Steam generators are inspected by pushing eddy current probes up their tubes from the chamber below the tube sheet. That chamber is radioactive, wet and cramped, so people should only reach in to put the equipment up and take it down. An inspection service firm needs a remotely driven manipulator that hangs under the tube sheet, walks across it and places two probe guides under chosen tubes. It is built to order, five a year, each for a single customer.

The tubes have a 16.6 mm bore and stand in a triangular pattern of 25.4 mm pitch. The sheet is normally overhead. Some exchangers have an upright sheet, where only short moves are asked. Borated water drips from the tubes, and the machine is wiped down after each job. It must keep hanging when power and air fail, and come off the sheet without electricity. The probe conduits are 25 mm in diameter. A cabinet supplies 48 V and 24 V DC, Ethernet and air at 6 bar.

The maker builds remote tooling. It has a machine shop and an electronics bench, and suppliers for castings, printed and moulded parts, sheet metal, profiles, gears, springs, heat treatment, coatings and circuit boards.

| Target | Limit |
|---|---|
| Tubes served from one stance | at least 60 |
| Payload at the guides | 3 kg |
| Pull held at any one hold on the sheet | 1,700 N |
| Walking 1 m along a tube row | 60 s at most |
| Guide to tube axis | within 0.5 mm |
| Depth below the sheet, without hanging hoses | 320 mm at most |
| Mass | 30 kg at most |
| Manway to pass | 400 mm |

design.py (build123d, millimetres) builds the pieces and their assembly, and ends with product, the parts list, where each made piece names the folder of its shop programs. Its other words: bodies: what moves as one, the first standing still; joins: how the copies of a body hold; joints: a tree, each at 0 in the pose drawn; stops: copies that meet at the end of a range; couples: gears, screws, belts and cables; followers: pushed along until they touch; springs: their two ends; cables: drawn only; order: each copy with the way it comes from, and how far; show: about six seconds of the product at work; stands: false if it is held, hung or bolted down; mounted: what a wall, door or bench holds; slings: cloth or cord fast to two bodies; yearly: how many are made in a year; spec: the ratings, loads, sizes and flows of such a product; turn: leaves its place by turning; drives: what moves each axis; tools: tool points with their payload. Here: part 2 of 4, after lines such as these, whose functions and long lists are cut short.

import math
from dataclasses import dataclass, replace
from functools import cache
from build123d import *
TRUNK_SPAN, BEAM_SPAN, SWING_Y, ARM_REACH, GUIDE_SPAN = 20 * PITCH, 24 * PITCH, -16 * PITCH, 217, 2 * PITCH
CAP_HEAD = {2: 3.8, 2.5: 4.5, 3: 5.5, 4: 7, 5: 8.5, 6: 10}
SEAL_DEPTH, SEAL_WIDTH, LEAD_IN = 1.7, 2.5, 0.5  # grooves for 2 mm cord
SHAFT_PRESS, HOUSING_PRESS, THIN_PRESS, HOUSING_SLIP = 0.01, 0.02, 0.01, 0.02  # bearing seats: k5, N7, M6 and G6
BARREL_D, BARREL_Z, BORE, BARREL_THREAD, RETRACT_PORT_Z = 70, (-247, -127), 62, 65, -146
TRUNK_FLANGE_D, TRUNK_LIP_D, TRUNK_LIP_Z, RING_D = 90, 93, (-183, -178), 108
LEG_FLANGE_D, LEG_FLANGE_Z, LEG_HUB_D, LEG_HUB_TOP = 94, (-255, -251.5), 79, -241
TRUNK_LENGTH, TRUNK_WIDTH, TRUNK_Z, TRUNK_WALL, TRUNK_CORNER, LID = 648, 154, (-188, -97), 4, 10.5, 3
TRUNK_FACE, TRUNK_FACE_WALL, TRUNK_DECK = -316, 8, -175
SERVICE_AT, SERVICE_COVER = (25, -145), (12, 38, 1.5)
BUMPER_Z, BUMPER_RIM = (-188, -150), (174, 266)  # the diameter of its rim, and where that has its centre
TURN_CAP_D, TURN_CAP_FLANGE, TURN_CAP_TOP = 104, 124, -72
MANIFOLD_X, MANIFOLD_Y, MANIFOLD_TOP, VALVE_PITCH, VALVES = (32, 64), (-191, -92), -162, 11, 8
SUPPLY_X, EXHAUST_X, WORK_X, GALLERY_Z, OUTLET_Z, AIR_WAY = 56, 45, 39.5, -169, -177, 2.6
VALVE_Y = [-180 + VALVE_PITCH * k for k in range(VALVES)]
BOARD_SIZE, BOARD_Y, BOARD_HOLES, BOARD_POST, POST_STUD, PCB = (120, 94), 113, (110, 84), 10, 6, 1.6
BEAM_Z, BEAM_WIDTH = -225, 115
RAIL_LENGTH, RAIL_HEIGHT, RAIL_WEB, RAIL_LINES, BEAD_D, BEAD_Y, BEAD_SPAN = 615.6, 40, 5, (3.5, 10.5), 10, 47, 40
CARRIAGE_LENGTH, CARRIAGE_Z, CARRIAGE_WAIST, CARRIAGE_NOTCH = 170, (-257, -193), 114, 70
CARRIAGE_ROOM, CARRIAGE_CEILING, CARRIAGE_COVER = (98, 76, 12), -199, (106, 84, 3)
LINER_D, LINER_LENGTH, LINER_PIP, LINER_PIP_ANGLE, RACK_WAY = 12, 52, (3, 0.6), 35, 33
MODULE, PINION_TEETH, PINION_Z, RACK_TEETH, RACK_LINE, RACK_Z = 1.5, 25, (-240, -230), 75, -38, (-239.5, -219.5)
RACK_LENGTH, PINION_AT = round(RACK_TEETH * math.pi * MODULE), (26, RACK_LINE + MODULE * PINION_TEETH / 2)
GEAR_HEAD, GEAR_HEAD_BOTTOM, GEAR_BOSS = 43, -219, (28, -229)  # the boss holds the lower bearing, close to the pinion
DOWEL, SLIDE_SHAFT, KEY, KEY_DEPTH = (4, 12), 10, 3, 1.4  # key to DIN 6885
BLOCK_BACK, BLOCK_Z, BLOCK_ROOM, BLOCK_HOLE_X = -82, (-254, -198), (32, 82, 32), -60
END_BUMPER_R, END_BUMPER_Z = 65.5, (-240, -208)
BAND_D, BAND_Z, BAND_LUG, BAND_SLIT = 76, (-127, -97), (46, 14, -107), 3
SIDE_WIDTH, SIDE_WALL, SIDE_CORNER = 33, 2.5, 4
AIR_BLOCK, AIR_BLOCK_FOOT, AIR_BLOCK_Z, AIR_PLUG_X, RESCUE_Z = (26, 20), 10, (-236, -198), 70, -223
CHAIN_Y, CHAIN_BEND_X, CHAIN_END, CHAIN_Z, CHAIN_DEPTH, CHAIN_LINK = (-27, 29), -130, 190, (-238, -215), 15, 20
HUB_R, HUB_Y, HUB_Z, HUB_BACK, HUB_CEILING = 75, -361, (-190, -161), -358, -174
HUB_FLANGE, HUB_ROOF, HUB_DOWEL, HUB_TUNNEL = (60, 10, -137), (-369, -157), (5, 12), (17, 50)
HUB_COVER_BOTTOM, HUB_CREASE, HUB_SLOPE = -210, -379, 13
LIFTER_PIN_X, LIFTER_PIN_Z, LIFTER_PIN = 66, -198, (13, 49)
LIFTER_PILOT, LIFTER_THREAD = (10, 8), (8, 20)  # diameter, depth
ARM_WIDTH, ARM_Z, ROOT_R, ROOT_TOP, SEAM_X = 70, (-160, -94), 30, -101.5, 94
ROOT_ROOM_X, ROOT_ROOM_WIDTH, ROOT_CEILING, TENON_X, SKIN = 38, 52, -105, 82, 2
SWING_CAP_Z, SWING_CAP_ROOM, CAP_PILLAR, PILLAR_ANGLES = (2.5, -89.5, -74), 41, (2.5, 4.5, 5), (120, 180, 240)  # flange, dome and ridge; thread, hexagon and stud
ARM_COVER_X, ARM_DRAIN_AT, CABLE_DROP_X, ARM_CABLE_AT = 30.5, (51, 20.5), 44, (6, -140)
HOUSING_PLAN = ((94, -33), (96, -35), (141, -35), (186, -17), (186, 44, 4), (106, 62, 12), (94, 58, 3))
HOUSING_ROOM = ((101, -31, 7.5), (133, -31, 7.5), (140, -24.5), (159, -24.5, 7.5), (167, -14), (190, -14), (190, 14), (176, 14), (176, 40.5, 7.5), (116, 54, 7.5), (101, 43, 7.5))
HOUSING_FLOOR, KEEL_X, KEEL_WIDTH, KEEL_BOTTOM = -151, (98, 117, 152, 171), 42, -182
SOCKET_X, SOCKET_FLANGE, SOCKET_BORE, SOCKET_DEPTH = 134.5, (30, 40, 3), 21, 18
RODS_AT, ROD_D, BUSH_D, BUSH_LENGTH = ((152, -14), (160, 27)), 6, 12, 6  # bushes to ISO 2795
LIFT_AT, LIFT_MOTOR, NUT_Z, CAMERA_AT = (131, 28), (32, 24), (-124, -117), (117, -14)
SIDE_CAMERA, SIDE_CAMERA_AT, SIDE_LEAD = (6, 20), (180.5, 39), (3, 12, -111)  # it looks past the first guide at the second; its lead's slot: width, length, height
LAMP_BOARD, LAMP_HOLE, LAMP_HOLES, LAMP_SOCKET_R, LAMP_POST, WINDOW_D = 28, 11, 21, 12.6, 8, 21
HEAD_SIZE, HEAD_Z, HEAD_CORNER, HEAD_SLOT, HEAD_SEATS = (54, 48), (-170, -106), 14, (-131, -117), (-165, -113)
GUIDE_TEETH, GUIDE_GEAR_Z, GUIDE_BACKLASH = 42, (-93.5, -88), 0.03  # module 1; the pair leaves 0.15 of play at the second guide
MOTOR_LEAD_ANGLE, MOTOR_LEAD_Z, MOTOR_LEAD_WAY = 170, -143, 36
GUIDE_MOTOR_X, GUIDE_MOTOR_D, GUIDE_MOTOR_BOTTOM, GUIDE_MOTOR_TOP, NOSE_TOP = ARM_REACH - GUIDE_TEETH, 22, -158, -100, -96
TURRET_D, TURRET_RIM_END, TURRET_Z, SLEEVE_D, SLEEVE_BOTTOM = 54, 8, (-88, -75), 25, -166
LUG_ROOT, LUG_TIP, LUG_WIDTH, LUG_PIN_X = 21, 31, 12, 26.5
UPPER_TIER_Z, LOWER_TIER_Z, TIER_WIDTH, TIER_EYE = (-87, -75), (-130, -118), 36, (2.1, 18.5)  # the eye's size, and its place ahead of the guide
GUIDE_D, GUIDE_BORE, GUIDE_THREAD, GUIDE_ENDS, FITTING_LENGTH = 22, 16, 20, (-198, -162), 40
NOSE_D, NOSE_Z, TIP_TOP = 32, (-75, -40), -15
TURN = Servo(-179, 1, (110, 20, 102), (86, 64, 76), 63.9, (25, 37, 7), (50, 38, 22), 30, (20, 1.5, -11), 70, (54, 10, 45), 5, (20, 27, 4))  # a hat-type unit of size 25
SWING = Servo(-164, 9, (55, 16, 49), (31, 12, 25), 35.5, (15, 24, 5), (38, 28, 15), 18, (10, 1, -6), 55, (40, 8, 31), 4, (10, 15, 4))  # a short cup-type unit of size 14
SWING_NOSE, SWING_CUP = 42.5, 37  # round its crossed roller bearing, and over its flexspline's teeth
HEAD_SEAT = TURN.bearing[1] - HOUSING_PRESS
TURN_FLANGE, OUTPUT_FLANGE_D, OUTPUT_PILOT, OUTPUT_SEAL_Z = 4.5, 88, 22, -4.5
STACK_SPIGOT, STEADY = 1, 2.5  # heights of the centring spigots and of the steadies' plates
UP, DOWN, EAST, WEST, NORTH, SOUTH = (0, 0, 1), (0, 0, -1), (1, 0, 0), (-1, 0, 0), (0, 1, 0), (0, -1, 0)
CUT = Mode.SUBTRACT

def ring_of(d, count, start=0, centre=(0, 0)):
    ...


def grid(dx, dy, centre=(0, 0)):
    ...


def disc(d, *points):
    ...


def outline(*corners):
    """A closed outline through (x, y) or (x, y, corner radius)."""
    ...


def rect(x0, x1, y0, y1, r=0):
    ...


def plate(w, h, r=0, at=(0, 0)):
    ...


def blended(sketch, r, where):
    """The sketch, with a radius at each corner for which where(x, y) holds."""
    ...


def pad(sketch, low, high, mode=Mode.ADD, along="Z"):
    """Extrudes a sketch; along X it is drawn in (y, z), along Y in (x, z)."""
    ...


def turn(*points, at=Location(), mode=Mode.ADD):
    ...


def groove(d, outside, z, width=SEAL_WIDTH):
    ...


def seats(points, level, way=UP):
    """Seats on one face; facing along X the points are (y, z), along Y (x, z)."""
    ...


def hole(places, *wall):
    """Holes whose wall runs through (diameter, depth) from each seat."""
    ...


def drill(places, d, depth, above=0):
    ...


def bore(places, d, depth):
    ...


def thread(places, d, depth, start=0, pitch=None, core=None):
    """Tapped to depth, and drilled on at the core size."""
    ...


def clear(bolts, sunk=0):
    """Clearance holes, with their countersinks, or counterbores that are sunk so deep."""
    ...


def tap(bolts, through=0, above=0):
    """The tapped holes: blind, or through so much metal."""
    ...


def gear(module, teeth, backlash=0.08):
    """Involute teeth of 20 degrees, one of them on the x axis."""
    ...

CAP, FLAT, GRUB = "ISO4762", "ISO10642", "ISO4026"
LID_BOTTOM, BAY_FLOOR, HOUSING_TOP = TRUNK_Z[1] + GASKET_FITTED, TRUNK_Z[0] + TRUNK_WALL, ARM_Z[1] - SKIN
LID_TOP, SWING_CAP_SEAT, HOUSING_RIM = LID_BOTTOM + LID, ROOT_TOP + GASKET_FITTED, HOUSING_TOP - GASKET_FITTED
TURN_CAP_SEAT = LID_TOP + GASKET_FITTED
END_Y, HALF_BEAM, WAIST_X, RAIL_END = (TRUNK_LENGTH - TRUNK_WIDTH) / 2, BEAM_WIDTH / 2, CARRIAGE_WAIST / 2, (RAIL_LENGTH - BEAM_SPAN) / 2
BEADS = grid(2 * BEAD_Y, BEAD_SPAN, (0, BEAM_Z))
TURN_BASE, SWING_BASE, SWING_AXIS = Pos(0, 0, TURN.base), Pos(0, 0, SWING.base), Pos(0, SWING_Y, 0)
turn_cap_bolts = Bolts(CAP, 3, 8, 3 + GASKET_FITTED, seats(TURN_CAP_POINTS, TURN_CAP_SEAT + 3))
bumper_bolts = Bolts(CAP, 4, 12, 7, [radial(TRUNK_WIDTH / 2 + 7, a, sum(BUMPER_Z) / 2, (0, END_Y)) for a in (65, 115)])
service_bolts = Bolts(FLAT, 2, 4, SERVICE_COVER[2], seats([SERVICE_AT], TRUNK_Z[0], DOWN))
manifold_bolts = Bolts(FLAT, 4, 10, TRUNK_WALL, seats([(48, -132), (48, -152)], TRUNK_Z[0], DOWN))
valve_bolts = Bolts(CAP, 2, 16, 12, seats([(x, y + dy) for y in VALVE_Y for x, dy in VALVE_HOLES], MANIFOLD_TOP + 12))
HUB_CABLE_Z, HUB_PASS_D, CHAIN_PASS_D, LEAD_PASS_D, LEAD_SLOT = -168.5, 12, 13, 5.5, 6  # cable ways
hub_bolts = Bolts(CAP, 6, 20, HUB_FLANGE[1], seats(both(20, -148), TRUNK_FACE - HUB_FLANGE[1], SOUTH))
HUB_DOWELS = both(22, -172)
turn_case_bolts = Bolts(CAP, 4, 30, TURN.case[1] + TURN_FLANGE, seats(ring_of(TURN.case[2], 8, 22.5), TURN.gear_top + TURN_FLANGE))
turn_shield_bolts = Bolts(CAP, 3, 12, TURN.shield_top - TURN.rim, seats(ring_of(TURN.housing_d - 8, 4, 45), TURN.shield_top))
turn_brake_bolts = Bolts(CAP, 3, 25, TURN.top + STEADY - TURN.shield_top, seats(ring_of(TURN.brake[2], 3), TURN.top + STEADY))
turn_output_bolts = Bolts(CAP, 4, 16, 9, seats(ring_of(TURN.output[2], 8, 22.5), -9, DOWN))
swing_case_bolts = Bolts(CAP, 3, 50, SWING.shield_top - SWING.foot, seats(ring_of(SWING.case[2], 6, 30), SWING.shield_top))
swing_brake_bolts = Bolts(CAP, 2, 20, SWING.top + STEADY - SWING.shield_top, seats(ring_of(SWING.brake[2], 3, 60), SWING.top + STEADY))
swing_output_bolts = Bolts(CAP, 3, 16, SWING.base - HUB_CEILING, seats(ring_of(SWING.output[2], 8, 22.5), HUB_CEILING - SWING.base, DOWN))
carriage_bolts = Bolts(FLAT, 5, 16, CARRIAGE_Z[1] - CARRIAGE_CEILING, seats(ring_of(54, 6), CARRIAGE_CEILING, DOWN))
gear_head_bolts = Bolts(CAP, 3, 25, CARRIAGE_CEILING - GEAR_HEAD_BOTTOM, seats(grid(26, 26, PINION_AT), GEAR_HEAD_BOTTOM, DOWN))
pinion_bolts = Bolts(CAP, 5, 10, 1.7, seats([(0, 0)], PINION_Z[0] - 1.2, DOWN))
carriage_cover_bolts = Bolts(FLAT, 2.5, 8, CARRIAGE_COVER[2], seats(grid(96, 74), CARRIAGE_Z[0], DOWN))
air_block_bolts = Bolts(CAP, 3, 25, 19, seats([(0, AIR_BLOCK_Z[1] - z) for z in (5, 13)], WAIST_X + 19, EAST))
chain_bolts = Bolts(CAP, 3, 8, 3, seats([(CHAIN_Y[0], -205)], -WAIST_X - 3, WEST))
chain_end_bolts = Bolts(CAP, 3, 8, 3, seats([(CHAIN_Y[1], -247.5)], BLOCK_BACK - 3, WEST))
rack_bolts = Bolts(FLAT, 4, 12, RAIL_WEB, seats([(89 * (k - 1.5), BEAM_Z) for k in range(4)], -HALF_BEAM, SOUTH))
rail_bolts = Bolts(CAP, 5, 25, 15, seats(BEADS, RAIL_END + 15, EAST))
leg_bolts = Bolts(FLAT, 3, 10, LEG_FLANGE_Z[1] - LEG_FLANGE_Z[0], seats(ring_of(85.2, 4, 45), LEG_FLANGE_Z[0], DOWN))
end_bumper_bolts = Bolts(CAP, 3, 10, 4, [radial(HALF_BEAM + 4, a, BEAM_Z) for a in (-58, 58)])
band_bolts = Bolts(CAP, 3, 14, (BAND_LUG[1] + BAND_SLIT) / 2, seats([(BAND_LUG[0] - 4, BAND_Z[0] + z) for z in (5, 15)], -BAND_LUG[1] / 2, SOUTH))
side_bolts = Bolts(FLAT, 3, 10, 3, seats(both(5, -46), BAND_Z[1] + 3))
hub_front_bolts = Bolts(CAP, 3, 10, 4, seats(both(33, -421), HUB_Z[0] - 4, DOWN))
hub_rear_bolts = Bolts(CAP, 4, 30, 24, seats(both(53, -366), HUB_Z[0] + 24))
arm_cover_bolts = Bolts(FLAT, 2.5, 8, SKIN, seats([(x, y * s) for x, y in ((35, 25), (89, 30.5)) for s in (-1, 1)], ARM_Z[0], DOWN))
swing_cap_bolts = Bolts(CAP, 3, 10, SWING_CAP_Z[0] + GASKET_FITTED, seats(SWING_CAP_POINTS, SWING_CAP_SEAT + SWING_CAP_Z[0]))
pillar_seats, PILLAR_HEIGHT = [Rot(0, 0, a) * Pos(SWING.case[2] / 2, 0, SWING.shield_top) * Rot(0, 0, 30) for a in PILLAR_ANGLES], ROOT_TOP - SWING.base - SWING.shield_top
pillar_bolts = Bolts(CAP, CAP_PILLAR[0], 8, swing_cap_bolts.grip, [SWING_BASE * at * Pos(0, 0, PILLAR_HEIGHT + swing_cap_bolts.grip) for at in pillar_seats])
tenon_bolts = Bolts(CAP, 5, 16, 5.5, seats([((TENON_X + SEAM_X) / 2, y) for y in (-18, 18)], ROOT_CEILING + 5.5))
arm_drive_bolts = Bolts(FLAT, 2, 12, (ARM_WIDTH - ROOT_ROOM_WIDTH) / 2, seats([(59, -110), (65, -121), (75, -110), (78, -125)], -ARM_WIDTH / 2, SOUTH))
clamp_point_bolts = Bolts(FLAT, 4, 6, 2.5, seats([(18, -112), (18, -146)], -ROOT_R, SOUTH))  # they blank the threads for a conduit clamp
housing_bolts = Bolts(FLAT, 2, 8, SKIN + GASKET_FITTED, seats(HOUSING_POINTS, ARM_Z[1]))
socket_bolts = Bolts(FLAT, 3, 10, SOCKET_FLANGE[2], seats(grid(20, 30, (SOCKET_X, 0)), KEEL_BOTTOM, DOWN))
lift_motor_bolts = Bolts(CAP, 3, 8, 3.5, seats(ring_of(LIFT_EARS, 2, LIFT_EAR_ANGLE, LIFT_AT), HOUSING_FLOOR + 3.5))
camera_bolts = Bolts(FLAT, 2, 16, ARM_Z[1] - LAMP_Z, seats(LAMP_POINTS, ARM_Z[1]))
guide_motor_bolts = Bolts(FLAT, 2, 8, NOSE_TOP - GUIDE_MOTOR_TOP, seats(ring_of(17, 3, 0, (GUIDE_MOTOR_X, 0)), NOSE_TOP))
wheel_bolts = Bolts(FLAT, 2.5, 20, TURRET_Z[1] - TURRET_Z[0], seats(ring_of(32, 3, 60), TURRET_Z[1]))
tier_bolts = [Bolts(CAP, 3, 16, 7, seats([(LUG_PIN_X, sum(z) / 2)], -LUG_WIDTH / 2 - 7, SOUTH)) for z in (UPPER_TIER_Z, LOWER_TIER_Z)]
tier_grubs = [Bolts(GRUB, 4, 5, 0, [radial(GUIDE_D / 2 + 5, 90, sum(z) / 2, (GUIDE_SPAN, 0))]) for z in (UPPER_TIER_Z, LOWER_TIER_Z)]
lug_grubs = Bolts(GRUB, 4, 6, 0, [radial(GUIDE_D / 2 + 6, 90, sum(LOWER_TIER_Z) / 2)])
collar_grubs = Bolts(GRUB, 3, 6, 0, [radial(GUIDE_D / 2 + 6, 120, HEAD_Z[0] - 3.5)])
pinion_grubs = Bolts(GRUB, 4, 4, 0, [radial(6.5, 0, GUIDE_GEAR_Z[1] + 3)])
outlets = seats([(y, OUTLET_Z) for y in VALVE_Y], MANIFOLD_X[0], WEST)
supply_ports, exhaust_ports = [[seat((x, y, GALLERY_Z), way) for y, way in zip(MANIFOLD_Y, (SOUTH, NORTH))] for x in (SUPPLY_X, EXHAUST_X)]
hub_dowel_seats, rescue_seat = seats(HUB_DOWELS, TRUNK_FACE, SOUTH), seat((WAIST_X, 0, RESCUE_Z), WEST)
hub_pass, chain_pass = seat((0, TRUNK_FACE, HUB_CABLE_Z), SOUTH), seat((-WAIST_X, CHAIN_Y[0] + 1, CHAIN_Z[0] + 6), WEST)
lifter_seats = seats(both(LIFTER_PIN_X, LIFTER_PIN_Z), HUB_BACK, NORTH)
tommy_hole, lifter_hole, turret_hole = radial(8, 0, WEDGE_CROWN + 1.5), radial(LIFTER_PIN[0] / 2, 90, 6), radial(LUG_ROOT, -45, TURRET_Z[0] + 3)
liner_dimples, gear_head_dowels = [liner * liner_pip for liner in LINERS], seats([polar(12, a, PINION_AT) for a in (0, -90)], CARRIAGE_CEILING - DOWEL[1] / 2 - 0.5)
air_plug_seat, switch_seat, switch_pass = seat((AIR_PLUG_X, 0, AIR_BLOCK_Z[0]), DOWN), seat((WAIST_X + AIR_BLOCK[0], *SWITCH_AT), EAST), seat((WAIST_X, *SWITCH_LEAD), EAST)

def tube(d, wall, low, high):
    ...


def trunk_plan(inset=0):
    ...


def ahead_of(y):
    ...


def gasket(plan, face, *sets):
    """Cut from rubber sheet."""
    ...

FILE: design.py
def make_turn_cap():
    with BuildPart() as p:  # room for the hoses and leads that twist in the joint
        turn((0, TURN_CAP_TOP), (TURN_CAP_D, TURN_CAP_TOP, 1.5), (TURN_CAP_D, TURN_CAP_SEAT + 3), (TURN_CAP_FLANGE, TURN_CAP_SEAT + 3, LEAD_IN), (TURN_CAP_FLANGE, TURN_CAP_SEAT), (TURN_CAP_D - 4, TURN_CAP_SEAT, LEAD_IN),
             (TURN_CAP_D - 4, TURN_CAP_TOP - 2), (0, TURN_CAP_TOP - 2))
        clear(turn_cap_bolts)
    return p.part


def make_rear_bumper():
    with BuildPart() as p:
        pad((disc(BUMPER_RIM[0], (0, BUMPER_RIM[1])) & rect(-76, 76, 283, 400)) - trunk_plan(), *BUMPER_Z)
        clear(bumper_bolts, sunk=23)
    return p.part


def make_service_cover():
    with BuildPart() as p:
        pad(plate(*SERVICE_COVER[:2], 3, SERVICE_AT), TRUNK_Z[0], TRUNK_Z[0] + SERVICE_COVER[2])
        clear(service_bolts)
    return p.part


def make_manifold():
    half = (MANIFOLD_Y[1] - MANIFOLD_Y[0]) / 2
    with BuildPart() as p:
        pad(rect(*MANIFOLD_X, *MANIFOLD_Y), BAY_FLOOR, MANIFOLD_TOP)
        thread(supply_ports, 6, 7, core=half + 2)
        thread(exhaust_ports, 6, 7, core=half - 3)  # two galleries: the strokes' to a silencer, the locks' to the rescue valve
        thread(outlets, 5, 5.5, core=9)
        drill(seats([(x, y) for x in (SUPPLY_X, EXHAUST_X) for y in VALVE_Y], MANIFOLD_TOP), AIR_WAY, MANIFOLD_TOP - GALLERY_Z)
        drill(seats([(WORK_X, y) for y in VALVE_Y], MANIFOLD_TOP), AIR_WAY, MANIFOLD_TOP - OUTLET_Z)
        tap(valve_bolts)
        tap(manifold_bolts)
    return p.part


def make_valve_board():
    with BuildPart() as p:
        pad(plate(*BOARD_SIZE) - disc(3.2, *grid(*BOARD_HOLES)), 0, PCB)
    return p.part


# ---------------------------------------------------------------- the two strain-wave joints

def motor_housing(j, foot):
    """A spigot centres it in the reducer's mouth; the stator drops in with its lead in a notch."""
    outside, shoulder, stator, pilot, low = j.seat, j.bearing[1] - 4, j.stator[0] + 0.03, j.mouth - 0.03, j.gear_top - 1.5
    turn((shoulder, low), (pilot, low, 0.3), (pilot, j.gear_top), *foot, (j.housing_d, j.rim, LEAD_IN), (stator, j.rim, LEAD_IN), (stator, j.motor[0]), (outside, j.motor[0], LEAD_IN), (outside, j.lower), (shoulder, j.lower))
    pad(rect(0, j.housing_d, -LEAD_SLOT / 2, LEAD_SLOT / 2), j.lead - LEAD_SLOT / 2, j.rim, CUT)


def make_turn_housing():
    with BuildPart() as p:
        motor_housing(TURN, [(TURN.case[0], TURN.gear_top, LEAD_IN), (TURN.case[0], TURN.gear_top + TURN_FLANGE, LEAD_IN), (TURN.housing_d, TURN.gear_top + TURN_FLANGE)])
        clear(turn_case_bolts)
        tap(turn_shield_bolts)
    return p.part


def make_swing_housing():
    with BuildPart() as p:
        motor_housing(SWING, [(SWING.housing_d, SWING.gear_top, LEAD_IN)])
        clear(swing_case_bolts)
    return p.part


def stack_spigot(j, z):
    return [(j.pilot, z), (j.pilot, z + STACK_SPIGOT, 0.3)]


def stack_recess(j, z):
    return [(j.pilot + 0.02, z + STACK_SPIGOT + 0.2), (j.pilot + 0.02, z, 0.2)]


def end_shield(j, bolts, brake_bolts):
    outside, shoulder, low, seat_top = j.seat, j.bearing[1] - 4, j.motor[1] + 0.2, j.hub + 1
    turn((outside, low, LEAD_IN), (j.stator[0], low, 0.3), (j.stator[0], j.rim), (j.housing_d, j.rim), (j.housing_d, j.shield_top, LEAD_IN), *stack_spigot(j, j.shield_top),
         (shoulder, j.shield_top + STACK_SPIGOT), (shoulder, seat_top), (outside, seat_top))  # the upper bearing floats in it, under a wave washer
    clear(bolts)
    tap(brake_bolts, through=j.shield_top - low)


def make_turn_shield():
    with BuildPart() as p:
        end_shield(TURN, turn_shield_bolts, turn_brake_bolts)
    return p.part


def make_swing_shield():
    with BuildPart() as p:
        end_shield(SWING, swing_case_bolts, swing_brake_bolts)
        drill(pillar_seats, CAP_PILLAR[0], SWING.shield_top - SWING.rim)
    return p.part


def steady(j, bolts):
    outside, (low, high) = j.tube_bearing[1], j.tube_seat
    with BuildPart() as p:  # it holds the cable tube's upper bearing, right over the scale
        turn((outside - THIN_PRESS, low + 0.5, 0.3), *stack_recess(j, j.top), (j.brake[0], j.top), (j.brake[0], j.top + STEADY, 0.3), (outside + 4, j.top + STEADY), (outside + 4, high + 0.8, 0.3),
             (outside - 2, high + 0.8, 0.3), (outside - 2, high), (outside - THIN_PRESS, high))
        clear(bolts)
    return p.part


def make_turn_steady():
    return steady(TURN, turn_brake_bolts)


def make_swing_steady():
    return steady(SWING, swing_brake_bolts)


def rotor_shaft(j):
    d, hollow, low, high, collar = j.bearing[0] + SHAFT_PRESS, j.tube[0] + 1, j.gear_top - 12, j.brake_top + j.encoder / 2 - 0.2, j.lower + j.bearing[2]
    with BuildPart() as p:  # the brake's hub sits on a flat, between the bearing and the scale; the scale has a shoulder
        turn((hollow, low), (d - 0.98, low, 0.3), (d - 0.98, j.gear_top - 3), (d, j.gear_top - 3, 0.3), (d, collar), (d + 2.8, collar), (d + 2.8, collar + 0.5), (j.rotor_bore + 2, collar + 0.5), (j.rotor_bore + 2, j.motor[0] + 2),
             (j.rotor_bore, j.motor[0] + 2), (j.rotor_bore, j.upper - 1.5), (d + 2, j.upper - 0.6), (d + 2, j.upper), (d, j.upper), (d, j.hub - 0.6), (j.hub_d, j.hub), (j.hub_d, j.brake_top, 0.3),
             (j.scale_d[0], j.brake_top), (j.scale_d[0], high, 0.3), (hollow, high))
        pad(rect(-d, d, j.hub_flat, d), j.hub, j.brake_top, CUT)
    return p.part


def make_turn_shaft():
    return rotor_shaft(TURN)


def make_swing_shaft():
    return rotor_shaft(SWING)


def cable_tube(j):
    (d, wall, low), shoulder, high = j.tube, j.top - j.scale, j.tube_seat[1]
    with BuildPart() as p:  # it carries the output's scale on a shoulder, and runs in a bearing on the same seat
        turn((d - 2 * wall, low, 0.3), (d, low, 0.3), (d, 3), (d + 0.5, 3), (d + 0.5, shoulder), (j.scale_d[1], shoulder), (j.scale_d[1], high, 0.2), (d - 2 * wall, high, 0.4))
    return p.part


def make_turn_tube():
    return cable_tube(TURN)


def make_swing_tube():
    return cable_tube(SWING)


def make_output_flange():
    low, (d, wall, end) = CARRIAGE_Z[1] - TURN.base, TURN.tube
    with BuildPart() as p:
        turn((d - 2 * wall, low - 3, LEAD_IN), (OUTPUT_PILOT, low - 3, LEAD_IN), (OUTPUT_PILOT, low), (OUTPUT_FLANGE_D, low, LEAD_IN), (OUTPUT_FLANGE_D, 0, LEAD_IN), (TURN.output[1] - 0.03, 0), (TURN.output[1] - 0.03, 2, LEAD_IN),
             (d + 0.03, 2, LEAD_IN), (d + 0.03, end), (d - 2 * wall, end))
        groove(OUTPUT_FLANGE_D + 0.4 - 2 * SEAL_DEPTH, OUTPUT_FLANGE_D, OUTPUT_SEAL_Z)
        clear(turn_output_bolts, sunk=5)
        tap(carriage_bolts.moved(TURN_BASE.inverse()), through=16)
    return p.part


# ---------------------------------------------------------------- carriage and beam

def rail_way(side, play):
    return rect(side * BEAD_Y, side * (HALF_BEAM + 1), BEAM_Z - RAIL_HEIGHT / 2 - play, BEAM_Z + RAIL_HEIGHT / 2 + play)


def make_carriage():
    (low, high), end = CARRIAGE_Z, CARRIAGE_LENGTH / 2
    with BuildPart() as p:
        pad(plate(CARRIAGE_LENGTH, BEAM_WIDTH, 1) - [plate(60, CARRIAGE_NOTCH, 5.2, (s * (WAIST_X + 30), 0)) for s in (-1, 1)], low, high)
        pad(plate(CARRIAGE_COVER[0] + 0.6, CARRIAGE_COVER[1] + 0.6, 5.3), low, low + CARRIAGE_COVER[2], CUT)
        pad(plate(*CARRIAGE_ROOM), low, CARRIAGE_CEILING, CUT)
        pad(disc(GEAR_HEAD + 1, PINION_AT), low, CARRIAGE_CEILING, CUT)
        for side, depth in ((-1, CARRIAGE_NOTCH / 2 - 1), (1, CHAIN_Y[1] - CHAIN_DEPTH / 2 - 2)):  # ways for the rack and the chain
            pad(rail_way(side, 0.4) + rect(side * depth, side * BEAD_Y, BEAM_Z - RACK_WAY / 2, BEAM_Z + RACK_WAY / 2), -end, end, CUT, "X")
            pad(plate(CARRIAGE_LENGTH - 2 * LINER_LENGTH, RAIL_HEIGHT + 8, 3.2, (0, BEAM_Z)), *sorted((side * BEAD_Y, side * HALF_BEAM)), CUT, "Y")
            hole(seats(BEADS, side * end, (side, 0, 0)), (LINER_D, 0), (LINER_D, LINER_LENGTH), (BEAD_D + 0.6, LINER_LENGTH), (BEAD_D + 0.6, end + 1))
        bore(seats([(0, 0)], high), OUTPUT_PILOT + 0.03, high - CARRIAGE_CEILING)
        clear(carriage_bolts)
        tap(gear_head_bolts, through=6)
        drill(gear_head_dowels, DOWEL[0] - 0.03, 0, DOWEL[1] + 1)
        drill(liner_dimples, LINER_PIP[0] + 0.2, 1.5)
        tap(carriage_cover_bolts)
        tap(air_block_bolts, through=9)
        tap(chain_bolts)
        drill([chain_pass], CHAIN_PASS_D, 14, 3)
        drill(seats([(0, RESCUE_Z)], WAIST_X, EAST), 8.5, 9)
        drill([switch_pass], LEAD_PASS_D, 9)
    return p.part


def make_carriage_cover():
    with BuildPart() as p:
        pad(plate(*CARRIAGE_COVER[:2], 5) - disc(30.3), CARRIAGE_Z[0], CARRIAGE_Z[0] + CARRIAGE_COVER[2])
        clear(carriage_cover_bolts)
    return p.part


def make_air_block():
    """A hose on its plug shifts the rescue valve and feeds the locks backwards through their idle valves, which frees all four grippers without power. No lock vents this way."""
    side = [(WAIST_X, AIR_BLOCK_FOOT / 2), (AIR_PLUG_X - 2, AIR_BLOCK[1] / 2), (WAIST_X + AIR_BLOCK[0], AIR_BLOCK[1] / 2, 1)]
    with BuildPart() as p:
        pad(outline(*side, *[(c[0], -c[1], *c[2:]) for c in side[::-1]]), *AIR_BLOCK_Z)
        thread([air_plug_seat], 10, 7, pitch=1, core=17)
        thread([switch_seat], 5, 4.7, core=6.3)
        thread([rescue_seat], 5, 5.5, core=AIR_PLUG_X - WAIST_X)
        clear(air_block_bolts, sunk=7)
    return p.part


def rail_section():
    """The near rail, in (y, z): a web with two round beads, which are milled to size, and two fine grooves along its outside."""
    back, top = -HALF_BEAM + RAIL_WEB, BEAM_Z + RAIL_HEIGHT / 2
    necks = [rect(back, -BEAD_Y - 1, BEAM_Z + s * (RAIL_HEIGHT / 2 - 4), BEAM_Z + s * RAIL_HEIGHT / 2) for s in (-1, 1)]
    lines = [plate(1, 1, at=(-HALF_BEAM, top - z)) for z in RAIL_LINES]
    return rect(-HALF_BEAM, back, 2 * BEAM_Z - top, top) + necks + disc(BEAD_D, *BEADS[:2]) - lines


def rail():
    pad(rail_section(), -RAIL_LENGTH / 2, RAIL_LENGTH / 2, along="X")
    for side in (-1, 1):
        thread(seats(BEADS[:2], side * RAIL_LENGTH / 2, (side, 0, 0)), rail_bolts.d, 12)


def make_rack_rail():
    with BuildPart() as p:
        rail()
        clear(rack_bolts)
    return p.part


def make_plain_rail():
    with BuildPart() as p:
        rail()
    return p.part


def make_rack():
    step, slope, root, tip = math.pi * MODULE, math.tan(math.radians(20)), RACK_LINE - 1.25 * MODULE, RACK_LINE + MODULE
    half = lambda y: step / 4 + 0.04 + (y - RACK_LINE) * slope
    gap = outline((-half(root), root), (half(root), root), (half(tip), tip), (-half(tip), tip))
    with BuildPart() as p:
        pad(rect(-RACK_LENGTH / 2, RACK_LENGTH / 2, -HALF_BEAM + RAIL_WEB, tip) - [Pos((k - RACK_TEETH // 2) * step, 0) * gap for k in range(RACK_TEETH)], *RACK_Z)
        tap(rack_bolts)
    return p.part


def make_pinion():
    with BuildPart() as p:
        pad(gear(MODULE, PINION_TEETH), *PINION_Z)
        bore(seats([(0, 0)], PINION_Z[1]), SLIDE_SHAFT + 0.02, PINION_Z[1] - PINION_Z[0])
        pad(rect(0, SLIDE_SHAFT / 2 + KEY_DEPTH, -KEY / 2, KEY / 2), *PINION_Z, CUT)
    return p.part


def make_end_block():
    low, high = BLOCK_Z
    with BuildPart() as p:
        pad(outline((BLOCK_BACK, -HALF_BEAM, 1), (0, -HALF_BEAM), (0, HALF_BEAM), (BLOCK_BACK, HALF_BEAM, 1)) + disc(BEAM_WIDTH), low, high)
        flange, hub = LEG_FLANGE_Z[1] - low, LEG_HUB_TOP - low
        hole(seats([(0, 0)], low, DOWN), (LEG_FLANGE_D + 0.2, 0), (LEG_FLANGE_D + 0.2, flange), (LEG_HUB_D + 0.2, flange), (LEG_HUB_D + 0.2, hub), (BARREL_D + 0.05, hub), (BARREL_D + 0.05, high - low))
        pad(plate(*BLOCK_ROOM[1:], 5.2, (0, BEAM_Z)), BLOCK_BACK, BLOCK_BACK + BLOCK_ROOM[0], CUT, "X")
        drill(seats([(BLOCK_HOLE_X, 0)], high), 15, high - low)
        for side in (-1, 1):
            pad(rail_way(side, 0.2), BLOCK_BACK, RAIL_END, CUT, "X")
            pad(plate(15, RAIL_HEIGHT + 8, 3.2, (RAIL_END - 6.5, BEAM_Z)), *sorted((side * BEAD_Y, side * (HALF_BEAM + 2))), CUT, "Y")
            pad(rect(RAIL_END - 15, RAIL_END + 2, side * (HALF_BEAM - 4), side * (HALF_BEAM + 9), 3.2), low, BEAM_Z, CUT)  # the cutter's run-out
        drill(seats(BEADS, BLOCK_BACK, WEST), BEAD_D + 0.3, RAIL_END - BLOCK_BACK)  # the rails' screws are tightened with the carriage run up to the block, which sets their distance
        pad(Sketch() + [plate(30, 10.4, 5.19, (y + math.copysign(9.8, y), z)) for y, z in BEADS], RAIL_END + rail_bolts.grip, HALF_BEAM, CUT, "X")  # for the screws' heads
        clear(rail_bolts)
        tap(leg_bolts)
        tap(end_bumper_bolts, above=1)
        tap(chain_end_bolts)
    return p.part

def make_end_bumper():
    with BuildPart() as p:
        pad((disc(2 * END_BUMPER_R) & rect(RAIL_END + 2, 100, -61, 61)) - disc(BEAM_WIDTH), *END_BUMPER_Z)
        clear(end_bumper_bolts, sunk=5)
    return p.part


def make_leg_band():
    (low, high), (reach, width, lug_top) = BAND_Z, BAND_LUG
    on_rim = lambda x, y: abs(math.hypot(x, y) - BAND_D / 2) < 0.01
    with BuildPart() as p:
        pad(blended(disc(BAND_D) + plate(2 * reach, width, 1), 2.2, lambda x, y: on_rim(x, y) and 1 < abs(y) < width), low, lug_top)
        pad(disc(BAND_D), lug_top, high)
        pad(blended(disc(BAND_D) + rect(-9.5, 9.5, -52, 0, 2), 3.2, lambda x, y: on_rim(x, y) and y < -30), high - 8, high)
        bore(seats([(0, 0)], low, DOWN), BARREL_D + 0.03, high - low)
        pad(rect(0, reach, -BAND_SLIT / 2, BAND_SLIT / 2), low, high, CUT)
        clear(replace(band_bolts, grip=width / 2))
        tap(band_bolts, through=(width - BAND_SLIT) / 2)
        tap(side_bolts, through=8)
    return p.part


def make_side_housing():
    half, low, high, inner = SIDE_WIDTH / 2, BLOCK_Z[1], BAND_Z[1] + 3, -32.4
    with BuildPart() as p:
        pad(outline((-half, -HALF_BEAM, SIDE_CORNER), (half, -HALF_BEAM, SIDE_CORNER), (half, inner), (-half, inner)), low, high)
        pad(rect(-half + SIDE_WALL, half - SIDE_WALL, low - 10, BAND_Z[1], 3.2), -HALF_BEAM + SIDE_WALL, inner, CUT, "Y")
        pad(rect(-half, half, BAND_Z[0] - 1, high), -36.5, inner, CUT, "Y")  # clears the band
        pad(rect(-half, half, low, low + 6), -40, inner, CUT, "Y")  # lets the sensor's lead out
        clear(side_bolts)
    return p.part


# ---------------------------------------------------------------- hub and arm

def hub_plan(back):
    return (disc(2 * HUB_R, (0, HUB_Y)) & ahead_of(HUB_Y)) + rect(-HUB_R, HUB_R, HUB_Y, back)


def make_hub():
    (low, high), ledge, axis, (width, thick, top) = HUB_Z, TRUNK_LIP_Z[0], (0, SWING_Y), HUB_FLANGE
    horn = [(HUB_R, HUB_BACK), (HUB_R, -331, 3), (61, -331, 3.2), (61, -310, 2), (47, -310, 3), (43, TRUNK_FACE, 3.2)]
    room = blended(rect(-45, 45, -402, HUB_BACK - 6, 8) + disc(47, axis), 2, lambda x, y: abs(y + 402) < 0.01 and abs(x) < 30)
    (d, wall, end), floor = SWING.tube, high - SWING.base
    with BuildPart() as p:
        pad(hub_plan(HUB_BACK), low, high)
        pad(outline(*horn, *[(-c[0], *c[1:]) for c in horn[::-1]]), ledge, high)
        pad(outline((-width / 2, HUB_ROOF[0], 14), (width / 2, HUB_ROOF[0], 14), (width / 2, TRUNK_FACE), (-width / 2, TRUNK_FACE)), high, HUB_ROOF[1])
        pad(rect(-width / 2, width / 2, TRUNK_FACE - thick, TRUNK_FACE), HUB_ROOF[1], top)  # its screws are reached from outside
        pad(room, low, HUB_CEILING, CUT)
        pad(rect(-36, 36, HUB_BACK - 22, HUB_BACK - 6, 7.5), HUB_CEILING, high - 4, CUT)  # for the cable's spare loop
        hole(seats([axis], high), (SWING_NOSE + 1, 0), (SWING_NOSE + 1, floor - 0.8), (SWING.output[0] + 0.03, floor - 0.8), (SWING.output[0] + 0.03, floor), (d + 0.03, floor), (d + 0.03, floor - end),
             (d - 2 * wall + 0.2, floor - end), (d - 2 * wall + 0.2, high - HUB_CEILING + 1))
        drill(seats([(0, HUB_CABLE_Z)], TRUNK_FACE, NORTH), *HUB_TUNNEL)
        bore(seats(HUB_DOWELS, TRUNK_FACE, NORTH), HUB_DOWEL[0] + 0.02, HUB_DOWEL[1] / 2 + 1)
        clear(swing_output_bolts.moved(SWING_AXIS * SWING_BASE))
        clear(hub_rear_bolts, sunk=5)
        clear(hub_bolts)
        tap(hub_front_bolts)
    return p.part


def make_hub_cover():
    rise = 70 * math.tan(math.radians(HUB_SLOPE))
    with BuildPart() as p:
        pad(hub_plan(HUB_BACK), HUB_COVER_BOTTOM, HUB_Z[0])
        pad(outline((HUB_CREASE, HUB_COVER_BOTTOM), (HUB_CREASE - 70, HUB_COVER_BOTTOM + rise), (HUB_CREASE - 70, HUB_COVER_BOTTOM)), -HUB_R, HUB_R, CUT, "X")
        pad(rect(-45, 45, -402, HUB_BACK - 6, 8), HUB_Z[0] - 11, HUB_Z[0], CUT)
        clear(hub_front_bolts, sunk=16)
        tap(hub_rear_bolts)
        drill(lifter_seats, LIFTER_PILOT[0], LIFTER_PILOT[1] + 0.6)
        thread(lifter_seats, LIFTER_THREAD[0], LIFTER_THREAD[1] + 2, pitch=1.25)
    return p.part


def make_lifter_pin():
    (d, length), (pilot, step), (major, end) = LIFTER_PIN, LIFTER_PILOT, LIFTER_THREAD
    with BuildPart() as p:
        turn((0, -end), (major, -end, 0.8), (major, -step - 2.5), (major - 1.8, -step - 2.5), (major - 1.8, -step), (pilot - 0.03, -step, 0.3), (pilot - 0.03, 0), (d, 0, 0.3),
             (d, length - 18), (d - 1.5, length - 11), (d - 4.5, length - 4.5), (4, length), (0, length))
        drill([lifter_hole], 2.6, d + 1, 1)  # for a tommy bar
    return p.part


def root_plan():
    half = ARM_WIDTH / 2
    side = [(0, -ROOT_R), (42, -ROOT_R, 20), (54, -half, 10), (SEAM_X, -half, 1)]
    return outline(*side, *[(c[0], -c[1], *c[2:]) for c in side[::-1]]) + disc(2 * ROOT_R)


def make_arm_root():
    (low, high), half = ARM_Z, ROOT_ROOM_WIDTH / 2
    with BuildPart() as p:
        pad(root_plan(), low, high)
        pad(rect(-ROOT_R, 52, -40, 40), ROOT_TOP, high, CUT)
        pad(rect(ARM_COVER_X - 0.3, SEAM_X, -40, 40), low, low + SKIN, CUT)
        pad(rect(ROOT_ROOM_X, SEAM_X + 20, -half, half, 8.5), low, ROOT_CEILING, CUT)
        floor = ROOT_TOP - SWING.base - SWING.foot
        hole(seats([(0, 0)], ROOT_TOP), (SWING.case[0] + 1.05, 0), (SWING.case[0] + 0.05, LEAD_IN), (SWING.case[0] + 0.05, floor), (SWING_NOSE + 0.3, floor), (SWING_NOSE + 0.3, floor + 6))
        drill(seats([(CABLE_DROP_X, 0)], ROOT_TOP), 11, ROOT_TOP - ROOT_CEILING)
        pad(rect(0, CABLE_DROP_X, -LEAD_SLOT / 2, LEAD_SLOT / 2), SWING.base + SWING.lead - LEAD_SLOT / 2, ROOT_TOP, CUT)  # the motor goes in with its lead in this slot
        tap(swing_case_bolts.moved(SWING_BASE), through=5)
        clear(tenon_bolts, sunk=6)
        clear(arm_drive_bolts)
        hole(clamp_point_bolts.places, (9, 0), (4, 2.5), (4, 12))
        tap(arm_cover_bolts)
        tap(swing_cap_bolts)
    return p.part


def make_arm_cover():
    with BuildPart() as p:
        pad((root_plan() & rect(ARM_COVER_X, SEAM_X - 0.3, -40, 40)) - disc(4, ARM_DRAIN_AT), ARM_Z[0], ARM_Z[0] + SKIN)
        clear(arm_cover_bolts)
    return p.part


def swing_cap_plan():
    return root_plan() & rect(-ROOT_R, 51.8, -40, 40)


def make_swing_cap():
    flange, (_, dome, ridge) = SWING_CAP_SEAT + SWING_CAP_Z[0], SWING_CAP_Z
    neck = lambda r: lambda x, y: abs(math.hypot(x, y) - r) < 0.01 and x > 0 and abs(y) > 1
    with BuildPart() as p:  # two screws in the root and three in pillars on the motor's shield stand all round the gasket
        pad(swing_cap_plan(), SWING_CAP_SEAT, flange)
        pad(blended(disc(47) + rect(0, 51.8, -9, 9, 5), 5.2, neck(23.5)), flange, dome)
        pad(rect(-9, 51.8, -9, 9, 5), dome, ridge)
        pad(disc(SWING_CAP_ROOM), SWING_CAP_SEAT, dome - 2, CUT)
        pad(rect(-7, 49.8, -7, 7, 5.2), SWING_CAP_SEAT, ridge - 2, CUT)
        clear(swing_cap_bolts)
        clear(pillar_bolts, sunk=dome - flange)
    return p.part


def make_swing_cap_gasket():
    return gasket(swing_cap_plan() - disc(SWING_CAP_ROOM) - rect(0, 49.8, -7, 7, 5.2), SWING_CAP_SEAT, swing_cap_bolts, pillar_bolts)


def make_camera_housing():
    low, half = ARM_Z[0] - 1, ROOT_ROOM_WIDTH / 2 - 0.03
    with BuildPart() as p:
        pad(outline(*HOUSING_PLAN), low, HOUSING_RIM)
        pad(plate(2 * half, ROOT_CEILING - ARM_Z[0] - SKIN - 0.2, at=(0, (ROOT_CEILING + ARM_Z[0] + SKIN + 0.2) / 2)), TENON_X, SEAM_X, along="X")
        pad(outline((KEEL_X[0] - 4, low + 1), (KEEL_X[0] - 4, low), *zip(KEEL_X, (low, KEEL_BOTTOM, KEEL_BOTTOM, low), (7.2, 0, 0, 7.2)), (KEEL_X[3] + 4, low), (KEEL_X[3] + 4, low + 1)), -KEEL_WIDTH / 2, KEEL_WIDTH / 2, along="Y")
        pad(outline(*HOUSING_ROOM), HOUSING_FLOOR, HOUSING_RIM, CUT)
        pad(plate(60, GUIDE_MOTOR_D + 2, 11, (GUIDE_MOTOR_X + 18, 0)), GUIDE_MOTOR_BOTTOM - 0.5, HOUSING_FLOOR, CUT)  # for the guide motor; the room drains through it
        pad(rect(KEEL_X[2] + 3, KEEL_X[3] + 10, -15, 15, 3.2), KEEL_BOTTOM, low, CUT)
        pad(plate(SOCKET_FLANGE[0] + 0.2, SOCKET_FLANGE[1] + 0.2, 4.1, (SOCKET_X, 0)) + plate(SOCKET_FLANGE[0] - 6, 50, at=(SOCKET_X, 0)), KEEL_BOTTOM, KEEL_BOTTOM + SOCKET_FLANGE[2], CUT)
        bore(seats([(SOCKET_X, 0)], KEEL_BOTTOM + SOCKET_FLANGE[2], DOWN), SOCKET_BORE + 3.1, SOCKET_DEPTH - 2)
        drill(seats([ARM_CABLE_AT], TENON_X, WEST), 15, 20)
        drill(seats(RODS_AT, HOUSING_FLOOR), ROD_D - 0.03, 6)
        drill(seats([SIDE_CAMERA_AT], HOUSING_RIM), SIDE_CAMERA[0] + 0.1, HOUSING_RIM - ARM_Z[1] + SIDE_CAMERA[1])
        pad(Pos(SIDE_CAMERA_AT) * rect(-SIDE_LEAD[1], 0, -SIDE_LEAD[0] / 2, SIDE_LEAD[0] / 2), SIDE_LEAD[2] - SIDE_LEAD[0] / 2, HOUSING_RIM, CUT)
        for bolts in (tenon_bolts, housing_bolts, socket_bolts, lift_motor_bolts):
            tap(bolts)
    return p.part


def make_housing_lid():
    with BuildPart() as p:
        pad(outline(*HOUSING_PLAN) - rect(GUIDE_MOTOR_X - 14.5, 200, -14.2, 14.2, 3) - disc(WINDOW_D + 0.4, CAMERA_AT) - disc(ROD_D + 0.05, *RODS_AT) - disc(SIDE_CAMERA[0] + 0.5, SIDE_CAMERA_AT), HOUSING_TOP, ARM_Z[1])
        clear(housing_bolts)
        clear(camera_bolts)
    return p.part


def head_nose():
    back = ARM_REACH - HEAD_SIZE[0] / 2
    return outline((back, -13.5), (GUIDE_MOTOR_X - 7, -13.5), (GUIDE_MOTOR_X - 13.5, -7), (GUIDE_MOTOR_X - 13.5, 7), (GUIDE_MOTOR_X - 7, 13.5), (back, 13.5))


def make_housing_gasket():
    window = outline(*HOUSING_ROOM) & rect(0, 138, -70, 70)
    return gasket(outline(*HOUSING_PLAN) - window - head_nose() - disc(ROD_D, *RODS_AT) - disc(SIDE_CAMERA[0], SIDE_CAMERA_AT), HOUSING_TOP, housing_bolts)  # it wipes the head's nose, and stops the lift


def make_lifter_socket():
    low, flange = KEEL_BOTTOM, KEEL_BOTTOM + SOCKET_FLANGE[2]
    with BuildPart() as p:
        pad(plate(*SOCKET_FLANGE[:2], 4, (SOCKET_X, 0)), low, flange)
        pad(disc(SOCKET_BORE + 3, (SOCKET_X, 0)), flange, low + SOCKET_DEPTH)
        bore(seats([(SOCKET_X, 0)], low, DOWN), SOCKET_BORE, SOCKET_DEPTH)
        clear(socket_bolts)
    return p.part


def make_lamp_board():
    with BuildPart() as p:
        pad(plate(LAMP_BOARD, LAMP_BOARD, 4) - disc(LAMP_HOLE) - disc(2.2, *ring_of(LAMP_HOLES * math.sqrt(2), 2, 45)), 0, PCB)
    return p.part


# ---------------------------------------------------------------- tool head and guides

def make_tool_head():
    (low, high), (length, width), axis = HEAD_Z, HEAD_SIZE, (ARM_REACH, 0)
    back, front, half, motor = ARM_REACH - length / 2, ARM_REACH + length / 2, width / 2, (GUIDE_MOTOR_X, 0)
    block = lambda inset: outline((back, -half + inset, 1), (front - inset, -half + inset, HEAD_CORNER), (front - inset, half - inset, HEAD_CORNER), (back, half - inset, 1))
    tongue = outline((143, -23, 8), (160, -23, 7), (164, -13.5, 5.2), (back, -13.5), (back, 13.5), (172, 13.5, 5.2), (169, 36, 8), (151, 36, 8), (151, 12, 5.2), (143, 0, 8))
    with BuildPart() as p:
        pad(block(0), HEAD_SEATS[0], high)
        pad(block(1), low, HEAD_SEATS[0])
        pad(tongue, HOUSING_FLOOR, NUT_Z[1])
        pad(head_nose(), NUT_Z[1], NOSE_TOP)
        pad(outline((LIFT_AT[0] - 8, LIFT_AT[1] - 8, 7), (151, LIFT_AT[1] - 8, 5.2), (151, 14), (160, 14), (160, LIFT_AT[1] + 8), (LIFT_AT[0] - 8, LIFT_AT[1] + 8, 7)), *NUT_Z)
        pad(rect(back + 7, front, -half, half), *HEAD_SLOT, CUT)
        bore(seats([axis], high), TURN.seat, high - HEAD_SEATS[1])  # G6: the upper bearing comes on the turret, slips in and is bonded
        bore(seats([axis], low, DOWN), HEAD_SEAT, HEAD_SEATS[0] + TURN.bearing[2] - low)
        drill(seats([axis], high), TURN.bearing[1] - 4, high - low)
        bore(seats(RODS_AT, NUT_Z[1]), BUSH_D, NUT_Z[1] - HOUSING_FLOOR)
        bore(seats(RODS_AT, HOUSING_FLOOR, DOWN), BUSH_D, BUSH_LENGTH)
        bore(seats([LIFT_AT], NUT_Z[0], DOWN), 10.03, NUT_Z[1] - NUT_Z[0])
        hole(seats([motor], HOUSING_FLOOR, DOWN), (GUIDE_MOTOR_D + 0.25, 0), (GUIDE_MOTOR_D + 0.25, GUIDE_MOTOR_TOP - HOUSING_FLOOR), (10.02, GUIDE_MOTOR_TOP - HOUSING_FLOOR), (10.02, NOSE_TOP - HOUSING_FLOOR))
        pad(Pos(motor) * Rot(0, 0, MOTOR_LEAD_ANGLE) * rect(0, MOTOR_LEAD_WAY, -LEAD_SLOT / 2, LEAD_SLOT / 2), HOUSING_FLOOR, MOTOR_LEAD_Z + LEAD_SLOT / 2, CUT)  # the motor goes in with its lead in this slot
        drill(seats([(back + 4, -148)], -half, SOUTH) + seats([(8, -150)], front, EAST), 2.6, 3)
        clear(guide_motor_bolts)
    return p.part


def lug():
    return outline((0, -LUG_WIDTH / 2), (LUG_TIP, -LUG_WIDTH / 2, 2.5), (LUG_TIP, LUG_WIDTH / 2, 2.5), (0, LUG_WIDTH / 2))


def make_turret():
    (low, high), rim = TURRET_Z, disc(TURRET_D) & rect(-TURRET_D, TURRET_RIM_END, -TURRET_D, TURRET_D)
    with BuildPart() as p:
        pad(blended(rim + disc(2 * LUG_ROOT) + lug(), 2.2, lambda x, y: abs(math.hypot(x, y) - LUG_ROOT) < 0.01 and abs(y) > 1), low, high)
        turn((0, low), (SLEEVE_D + SHAFT_PRESS, low), (SLEEVE_D + SHAFT_PRESS, SLEEVE_BOTTOM, 0.3), (0, SLEEVE_BOTTOM))
        bore(seats([(0, 0)], high), GUIDE_D + 0.03, high - SLEEVE_BOTTOM)
        clear(wheel_bolts)
        tap(tier_bolts[0], through=LUG_WIDTH)
        drill([turret_hole], 2.6, 2.5, 1)
        drill(lug_grubs.places, 4.1, 8)  # the set screw keys the lug ring and grips the guide
    return p.part


def make_lug_ring():
    with BuildPart() as p:
        pad(blended(disc(36) + lug(), 2.2, lambda x, y: abs(math.hypot(x, y) - 18) < 0.01 and abs(y) > 1), *LOWER_TIER_Z)
        bore(seats([(0, 0)], LOWER_TIER_Z[1]), SLEEVE_D + 0.03, LOWER_TIER_Z[1] - LOWER_TIER_Z[0])
        tap(tier_bolts[1], through=LUG_WIDTH)
        drill(lug_grubs.places, 4, 6, 2)
    return p.part


def make_guide_wheel():
    low, high = GUIDE_GEAR_Z
    with BuildPart() as p:
        pad(gear(1, GUIDE_TEETH, GUIDE_BACKLASH), low, high)
        turn((0, low), (38, low), (38, HEAD_Z[1] + 2, LEAD_IN), (28, HEAD_Z[1] + 2), (28, HEAD_Z[1]), (0, HEAD_Z[1]))
        bore(seats([(0, 0)], high), SLEEVE_D + 0.03, high - HEAD_Z[1])
        tap(wheel_bolts)
    return p.part


def make_guide_pinion():
    low, high = GUIDE_GEAR_Z[0], GUIDE_GEAR_Z[1] - 0.5
    with BuildPart() as p:
        pad(gear(1, GUIDE_TEETH, GUIDE_BACKLASH), low, high)
        turn((0, high), (14, high), (14, high + 7, LEAD_IN), (0, high + 7))
        drill(seats([(0, 0)], low, DOWN), 6.02, high + 7 - low)
        drill(pinion_grubs.places, pinion_grubs.d, 5, 1)
    return p.part


def tier(front, z, bolts, grubs):
    half, slot = TIER_WIDTH / 2, LUG_WIDTH / 2
    cheek = lambda outer, inner: [(GUIDE_SPAN, outer), (LUG_ROOT + 0.5, outer, 2), (LUG_ROOT + 0.5, inner, 2.5), (LUG_TIP + 0.1, inner, 2.2)]
    with BuildPart() as p:  # the screw draws the near cheek onto the lug
        pad(outline(*cheek(half, slot + 0.1), *cheek(-half, -slot)[::-1]) + front, *z)
        bore(seats([(GUIDE_SPAN, 0)], z[1]), GUIDE_D + 0.03, z[1] - z[0])
        clear(replace(bolts, grip=10), sunk=6)
        drill(grubs.places, 4, 6, 3)
    return p.part


def make_upper_bracket():
    half = TIER_WIDTH / 2
    front = outline((GUIDE_SPAN, -half), (GUIDE_SPAN + 5, -half, 5), (GUIDE_SPAN + 23, 0, 5), (GUIDE_SPAN + 5, half, 5), (GUIDE_SPAN, half))
    return tier(front - disc(TIER_EYE[0], (GUIDE_SPAN + TIER_EYE[1], 0)), UPPER_TIER_Z, tier_bolts[0], tier_grubs[0])


def make_lower_bracket():
    return tier(disc(TIER_WIDTH, (GUIDE_SPAN, 0)), LOWER_TIER_Z, tier_bolts[1], tier_grubs[1])


def guide_spigot(z, way):
    """M20 x 1, from a shoulder at z."""
    return [(GUIDE_THREAD - 1.5, z), (GUIDE_THREAD - 1.5, z + 2 * way), (GUIDE_THREAD, z + 2 * way), (GUIDE_THREAD, z + 10 * way, 0.6), (GUIDE_BORE, z + 10 * way, 0.4)]


def guide_socket(z, way):
    return [(GUIDE_THREAD, z, 0.3), (GUIDE_THREAD, z + 10 * way), (GUIDE_THREAD + 0.4, z + 10 * way), (GUIDE_THREAD + 0.4, z + 12 * way), (GUIDE_BORE, z + 12 * way, 0.4)]


def guide_tube(low):
    with BuildPart() as p:
        turn((GUIDE_D, NOSE_Z[0], 0.3), *guide_spigot(NOSE_Z[0], 1), *guide_spigot(low, -1)[::-1], (GUIDE_D, low, 0.3))
    return p.part


def make_first_guide():
    return guide_tube(GUIDE_ENDS[0])


def make_second_guide():
    return guide_tube(GUIDE_ENDS[1])


def make_guide_collar():
    low, high = HEAD_Z[0] - 6.5, HEAD_SEATS[0]
    with BuildPart() as p:
        turn((GUIDE_D + 0.03, low, LEAD_IN), (41, low, 1), (41, HEAD_Z[0] - 0.5, 0.3), (28.5, HEAD_Z[0] - 0.5), (28.5, high), (SLEEVE_D + 0.2, high), (SLEEVE_D + 0.2, SLEEVE_BOTTOM - 0.5), (GUIDE_D + 0.03, SLEEVE_BOTTOM - 0.5))
        drill(collar_grubs.places, 3, 7, 4)
    return p.part


def make_guide_nose():
    low, high = NOSE_Z
    with BuildPart() as p:
        turn((NOSE_D, low, LEAD_IN), (NOSE_D, high, LEAD_IN), *guide_socket(high, -1), *guide_socket(low, 1)[::-1])
    return p.part


def make_guide_tip():
    low = NOSE_Z[1]
    with BuildPart() as p:
        turn((NOSE_D + 2, low, 1), (NOSE_D + 2, low + 8, 2), (27, low + 8), (27, low + 19, 1), (24, low + 19), (24, TIP_TOP, 1), (GUIDE_BORE, TIP_TOP, 0.4), *guide_spigot(low, -1)[::-1])
    return p.part


def make_conduit_fitting():
    low = -FITTING_LENGTH
    with BuildPart() as p:  # takes a 25 mm probe conduit
        turn((30, 0, LEAD_IN), (30, -18), (28, -19), (28, -26), (25.5, -27), (25.5, low, LEAD_IN), (23, low), (GUIDE_BORE, low + 20), *guide_socket(0, -1)[::-1])
        for side in (-1, 1):  # spanner flats
            pad(rect(-15, 15, side * 13.5, side * 16), -19, 0, CUT)
    return p.part


# ---------------------------------------------------------------- bought parts

def turned(*points):
    with BuildPart() as p:
        turn(*points)
    return p.part


def hexagon(across):
    return outline(*ring_of(across / math.cos(math.pi / 6), 6))


@cache
def make_screw(standard, d, length):
    tip, key = [(0, -length), (d, -length, 0.12 * d)], 0.75 * d
    with BuildPart() as p:
        if standard == CAP:
            turn(*tip, (d, 0), (CAP_HEAD[d], 0), (CAP_HEAD[d], d, 0.1 * d), (0, d))
            pad(hexagon(key), 0.45 * d, d, CUT)
        elif standard == FLAT:
            turn(*tip, (d, -0.62 * d), (2.24 * d, 0), (0, 0))
            pad(hexagon(0.62 * d), -0.44 * d, 0, CUT)
        else:
            turn(*tip, (d, 0), (0, 0))
            pad(hexagon(0.5 * d), -0.5 * d, 0, CUT)
    return p.part


def screwed(bolts, *frames):
    return [place * make_screw(bolts.standard, bolts.d, bolts.length) for place in bolts.moved(*frames).places]


@cache
def make_o_ring(d, cord=2):
    with BuildPart() as p:
        Torus((d + cord) / 2, cord / 2)
    return p.part


@cache
def make_bearing_ring(size, outer):
    d, outside, width = size
    split, play = d + 0.32 * (outside - d), 0.02 * outer
    race = [(split + 2 * play, 0), (split + 2 * play, width / 3 - play), (split + 2 + 2 * play, width / 3 - play)]
    race += [(diameter, width - z) for diameter, z in race[::-1]]
    back = outside if outer else d
    return turned(*race, (back, width, 0.3), (back, 0, 0.3))


def make_turn_reducer():
    j, inside = TURN, TURN.output[0] + 0.06
    with BuildPart() as p:  # outer ring of the crossed roller bearing, with the flexspline's diaphragm
        turn((inside, j.foot), (j.case[0], j.foot, 0.3), (j.case[0], j.gear_top, 0.3), (j.mouth, j.gear_top), (j.mouth, j.gear_top - 2), (inside, j.gear_top - 2))
        clear(turn_case_bolts)
    return p.part


def make_turn_reducer_output():
    j = TURN
    with BuildPart() as p:  # inner ring and circular spline
        turn((j.output[1], 0), (j.output[0], 0), (j.output[0], j.gear_top - 2.05), (j.output[1], j.gear_top - 2.05))
        drill(turn_output_bolts.places, turn_output_bolts.d, turn_output_bolts.length + 2)
    return p.part


def make_swing_reducer():
    j, inside, cup = SWING, SWING.output[0] + 0.06, SWING_CUP + 0.06
    with BuildPart() as p:  # outer ring of the crossed roller bearing, and circular spline
        turn((inside, 1), (SWING_NOSE, 1, 0.3), (SWING_NOSE, j.foot), (j.case[0], j.foot, 0.3), (j.case[0], j.gear_top, 0.3), (j.mouth, j.gear_top), (j.mouth, j.gear_top - 2), (cup, j.gear_top - 2), (cup, j.foot), (inside, j.foot))
        clear(swing_case_bolts)
    return p.part


def make_swing_reducer_output():
    j, floor, rim = SWING, SWING.foot + 0.05, SWING.gear_top - 2.05
    with BuildPart() as p:  # inner ring and flexspline
        turn((j.output[1], 0), (j.output[0], 0, 0.3), (j.output[0], floor), (SWING_CUP, floor), (SWING_CUP, rim), (j.wave + 0.1, rim), (j.wave + 0.1, floor + 1.5), (j.output[1], floor + 1.5))
        drill(swing_output_bolts.places, swing_output_bolts.d, swing_output_bolts.length + 2)
    return p.part


def make_wave_generator(j):
    return tube(j.wave, (j.wave - j.bearing[0] + 1) / 2, j.gear_top - 12, j.gear_top - 3)


def make_wave_washer(j):
    d, strip, rise, top = j.bearing[1] - 0.4, 0.25, 1.1, j.hub + 1.15
    r = d * d / (8 * rise)
    with BuildPart() as p:
        pad(disc(d) - disc(d - 3.4), top - 3, top + 1)
        pad(disc(2 * r, (0, top - r)) - disc(2 * (r - strip), (0, top - r)), -d, d, Mode.INTERSECT, "Y")
    return p.part


def make_brake_hub(j):
    with BuildPart() as p:
        turn((0, j.hub), (j.bearing[0] + 2.8, j.hub), (j.bearing[0] + 2.8, j.shield_top + 1.5), (j.bearing[0] + 8.8, j.shield_top + 1.5), (j.bearing[0] + 8.8, j.brake_top - 0.05), (0, j.brake_top - 0.05))
        pad(disc(j.hub_d + 0.03) - rect(-j.hub_d, j.hub_d, j.hub_flat + 0.02, j.hub_d), j.hub, j.brake_top, CUT)
    return p.part


def make_stator(j):
    return tube(j.stator[0], (j.stator[0] - j.stator[1]) / 2, *j.motor)


def make_rotor(j):
    d = j.stator[1] - 1
    return tube(d, (d - j.rotor_bore - 0.03) / 2, j.motor[0] + 2, j.motor[1] - 2)


def make_stack_ring(j, low, high, bolts):
    inside = j.bearing[0] + 9.3
    with BuildPart() as p:  # the standing part of the brake, or of the encoder
        turn((inside, low + STACK_SPIGOT + 0.2), *stack_recess(j, low), (j.brake[0], low), (j.brake[0], high), *stack_spigot(j, high), (inside, high + STACK_SPIGOT))
        clear(bolts)
    return p.part


def make_scale(j, d, low):
    outside = j.bearing[0] + 8.8
    return tube(outside, (outside - d - 0.03) / 2, low, low + j.scale)


def make_slide_motor():
    boss, low = GEAR_BOSS
    with BuildPart() as p:
        pad(disc(GEAR_HEAD, PINION_AT), GEAR_HEAD_BOTTOM, CARRIAGE_CEILING)
        pad(disc(boss, PINION_AT), low, GEAR_HEAD_BOTTOM)
        pad(disc(30, (PINION_AT[1], CARRIAGE_CEILING - 15.3)), -45, PINION_AT[0] - GEAR_HEAD / 2 + 3, along="X")
        drill(seats([PINION_AT], low, DOWN), 14.04, 24)
        clear(gear_head_bolts)
        drill(gear_head_dowels, DOWEL[0] + 0.02, 1, DOWEL[1])
    return p.part


def make_slide_motor_shaft():
    low, high = PINION_Z[0] + 0.5, PINION_Z[1]
    with BuildPart() as p:
        turn((0, low), (SLIDE_SHAFT, low, 0.3), (SLIDE_SHAFT, high), (14, high), (14, GEAR_BOSS[1] + 23.95), (0, GEAR_BOSS[1] + 23.95))
        pad(rect(4, SLIDE_SHAFT / 2 + 1.2, -KEY / 2 + 0.01, KEY / 2 - 0.01), low + 0.5, high - 0.5)
        drill(pinion_bolts.places, 5, 13)
    return p.part
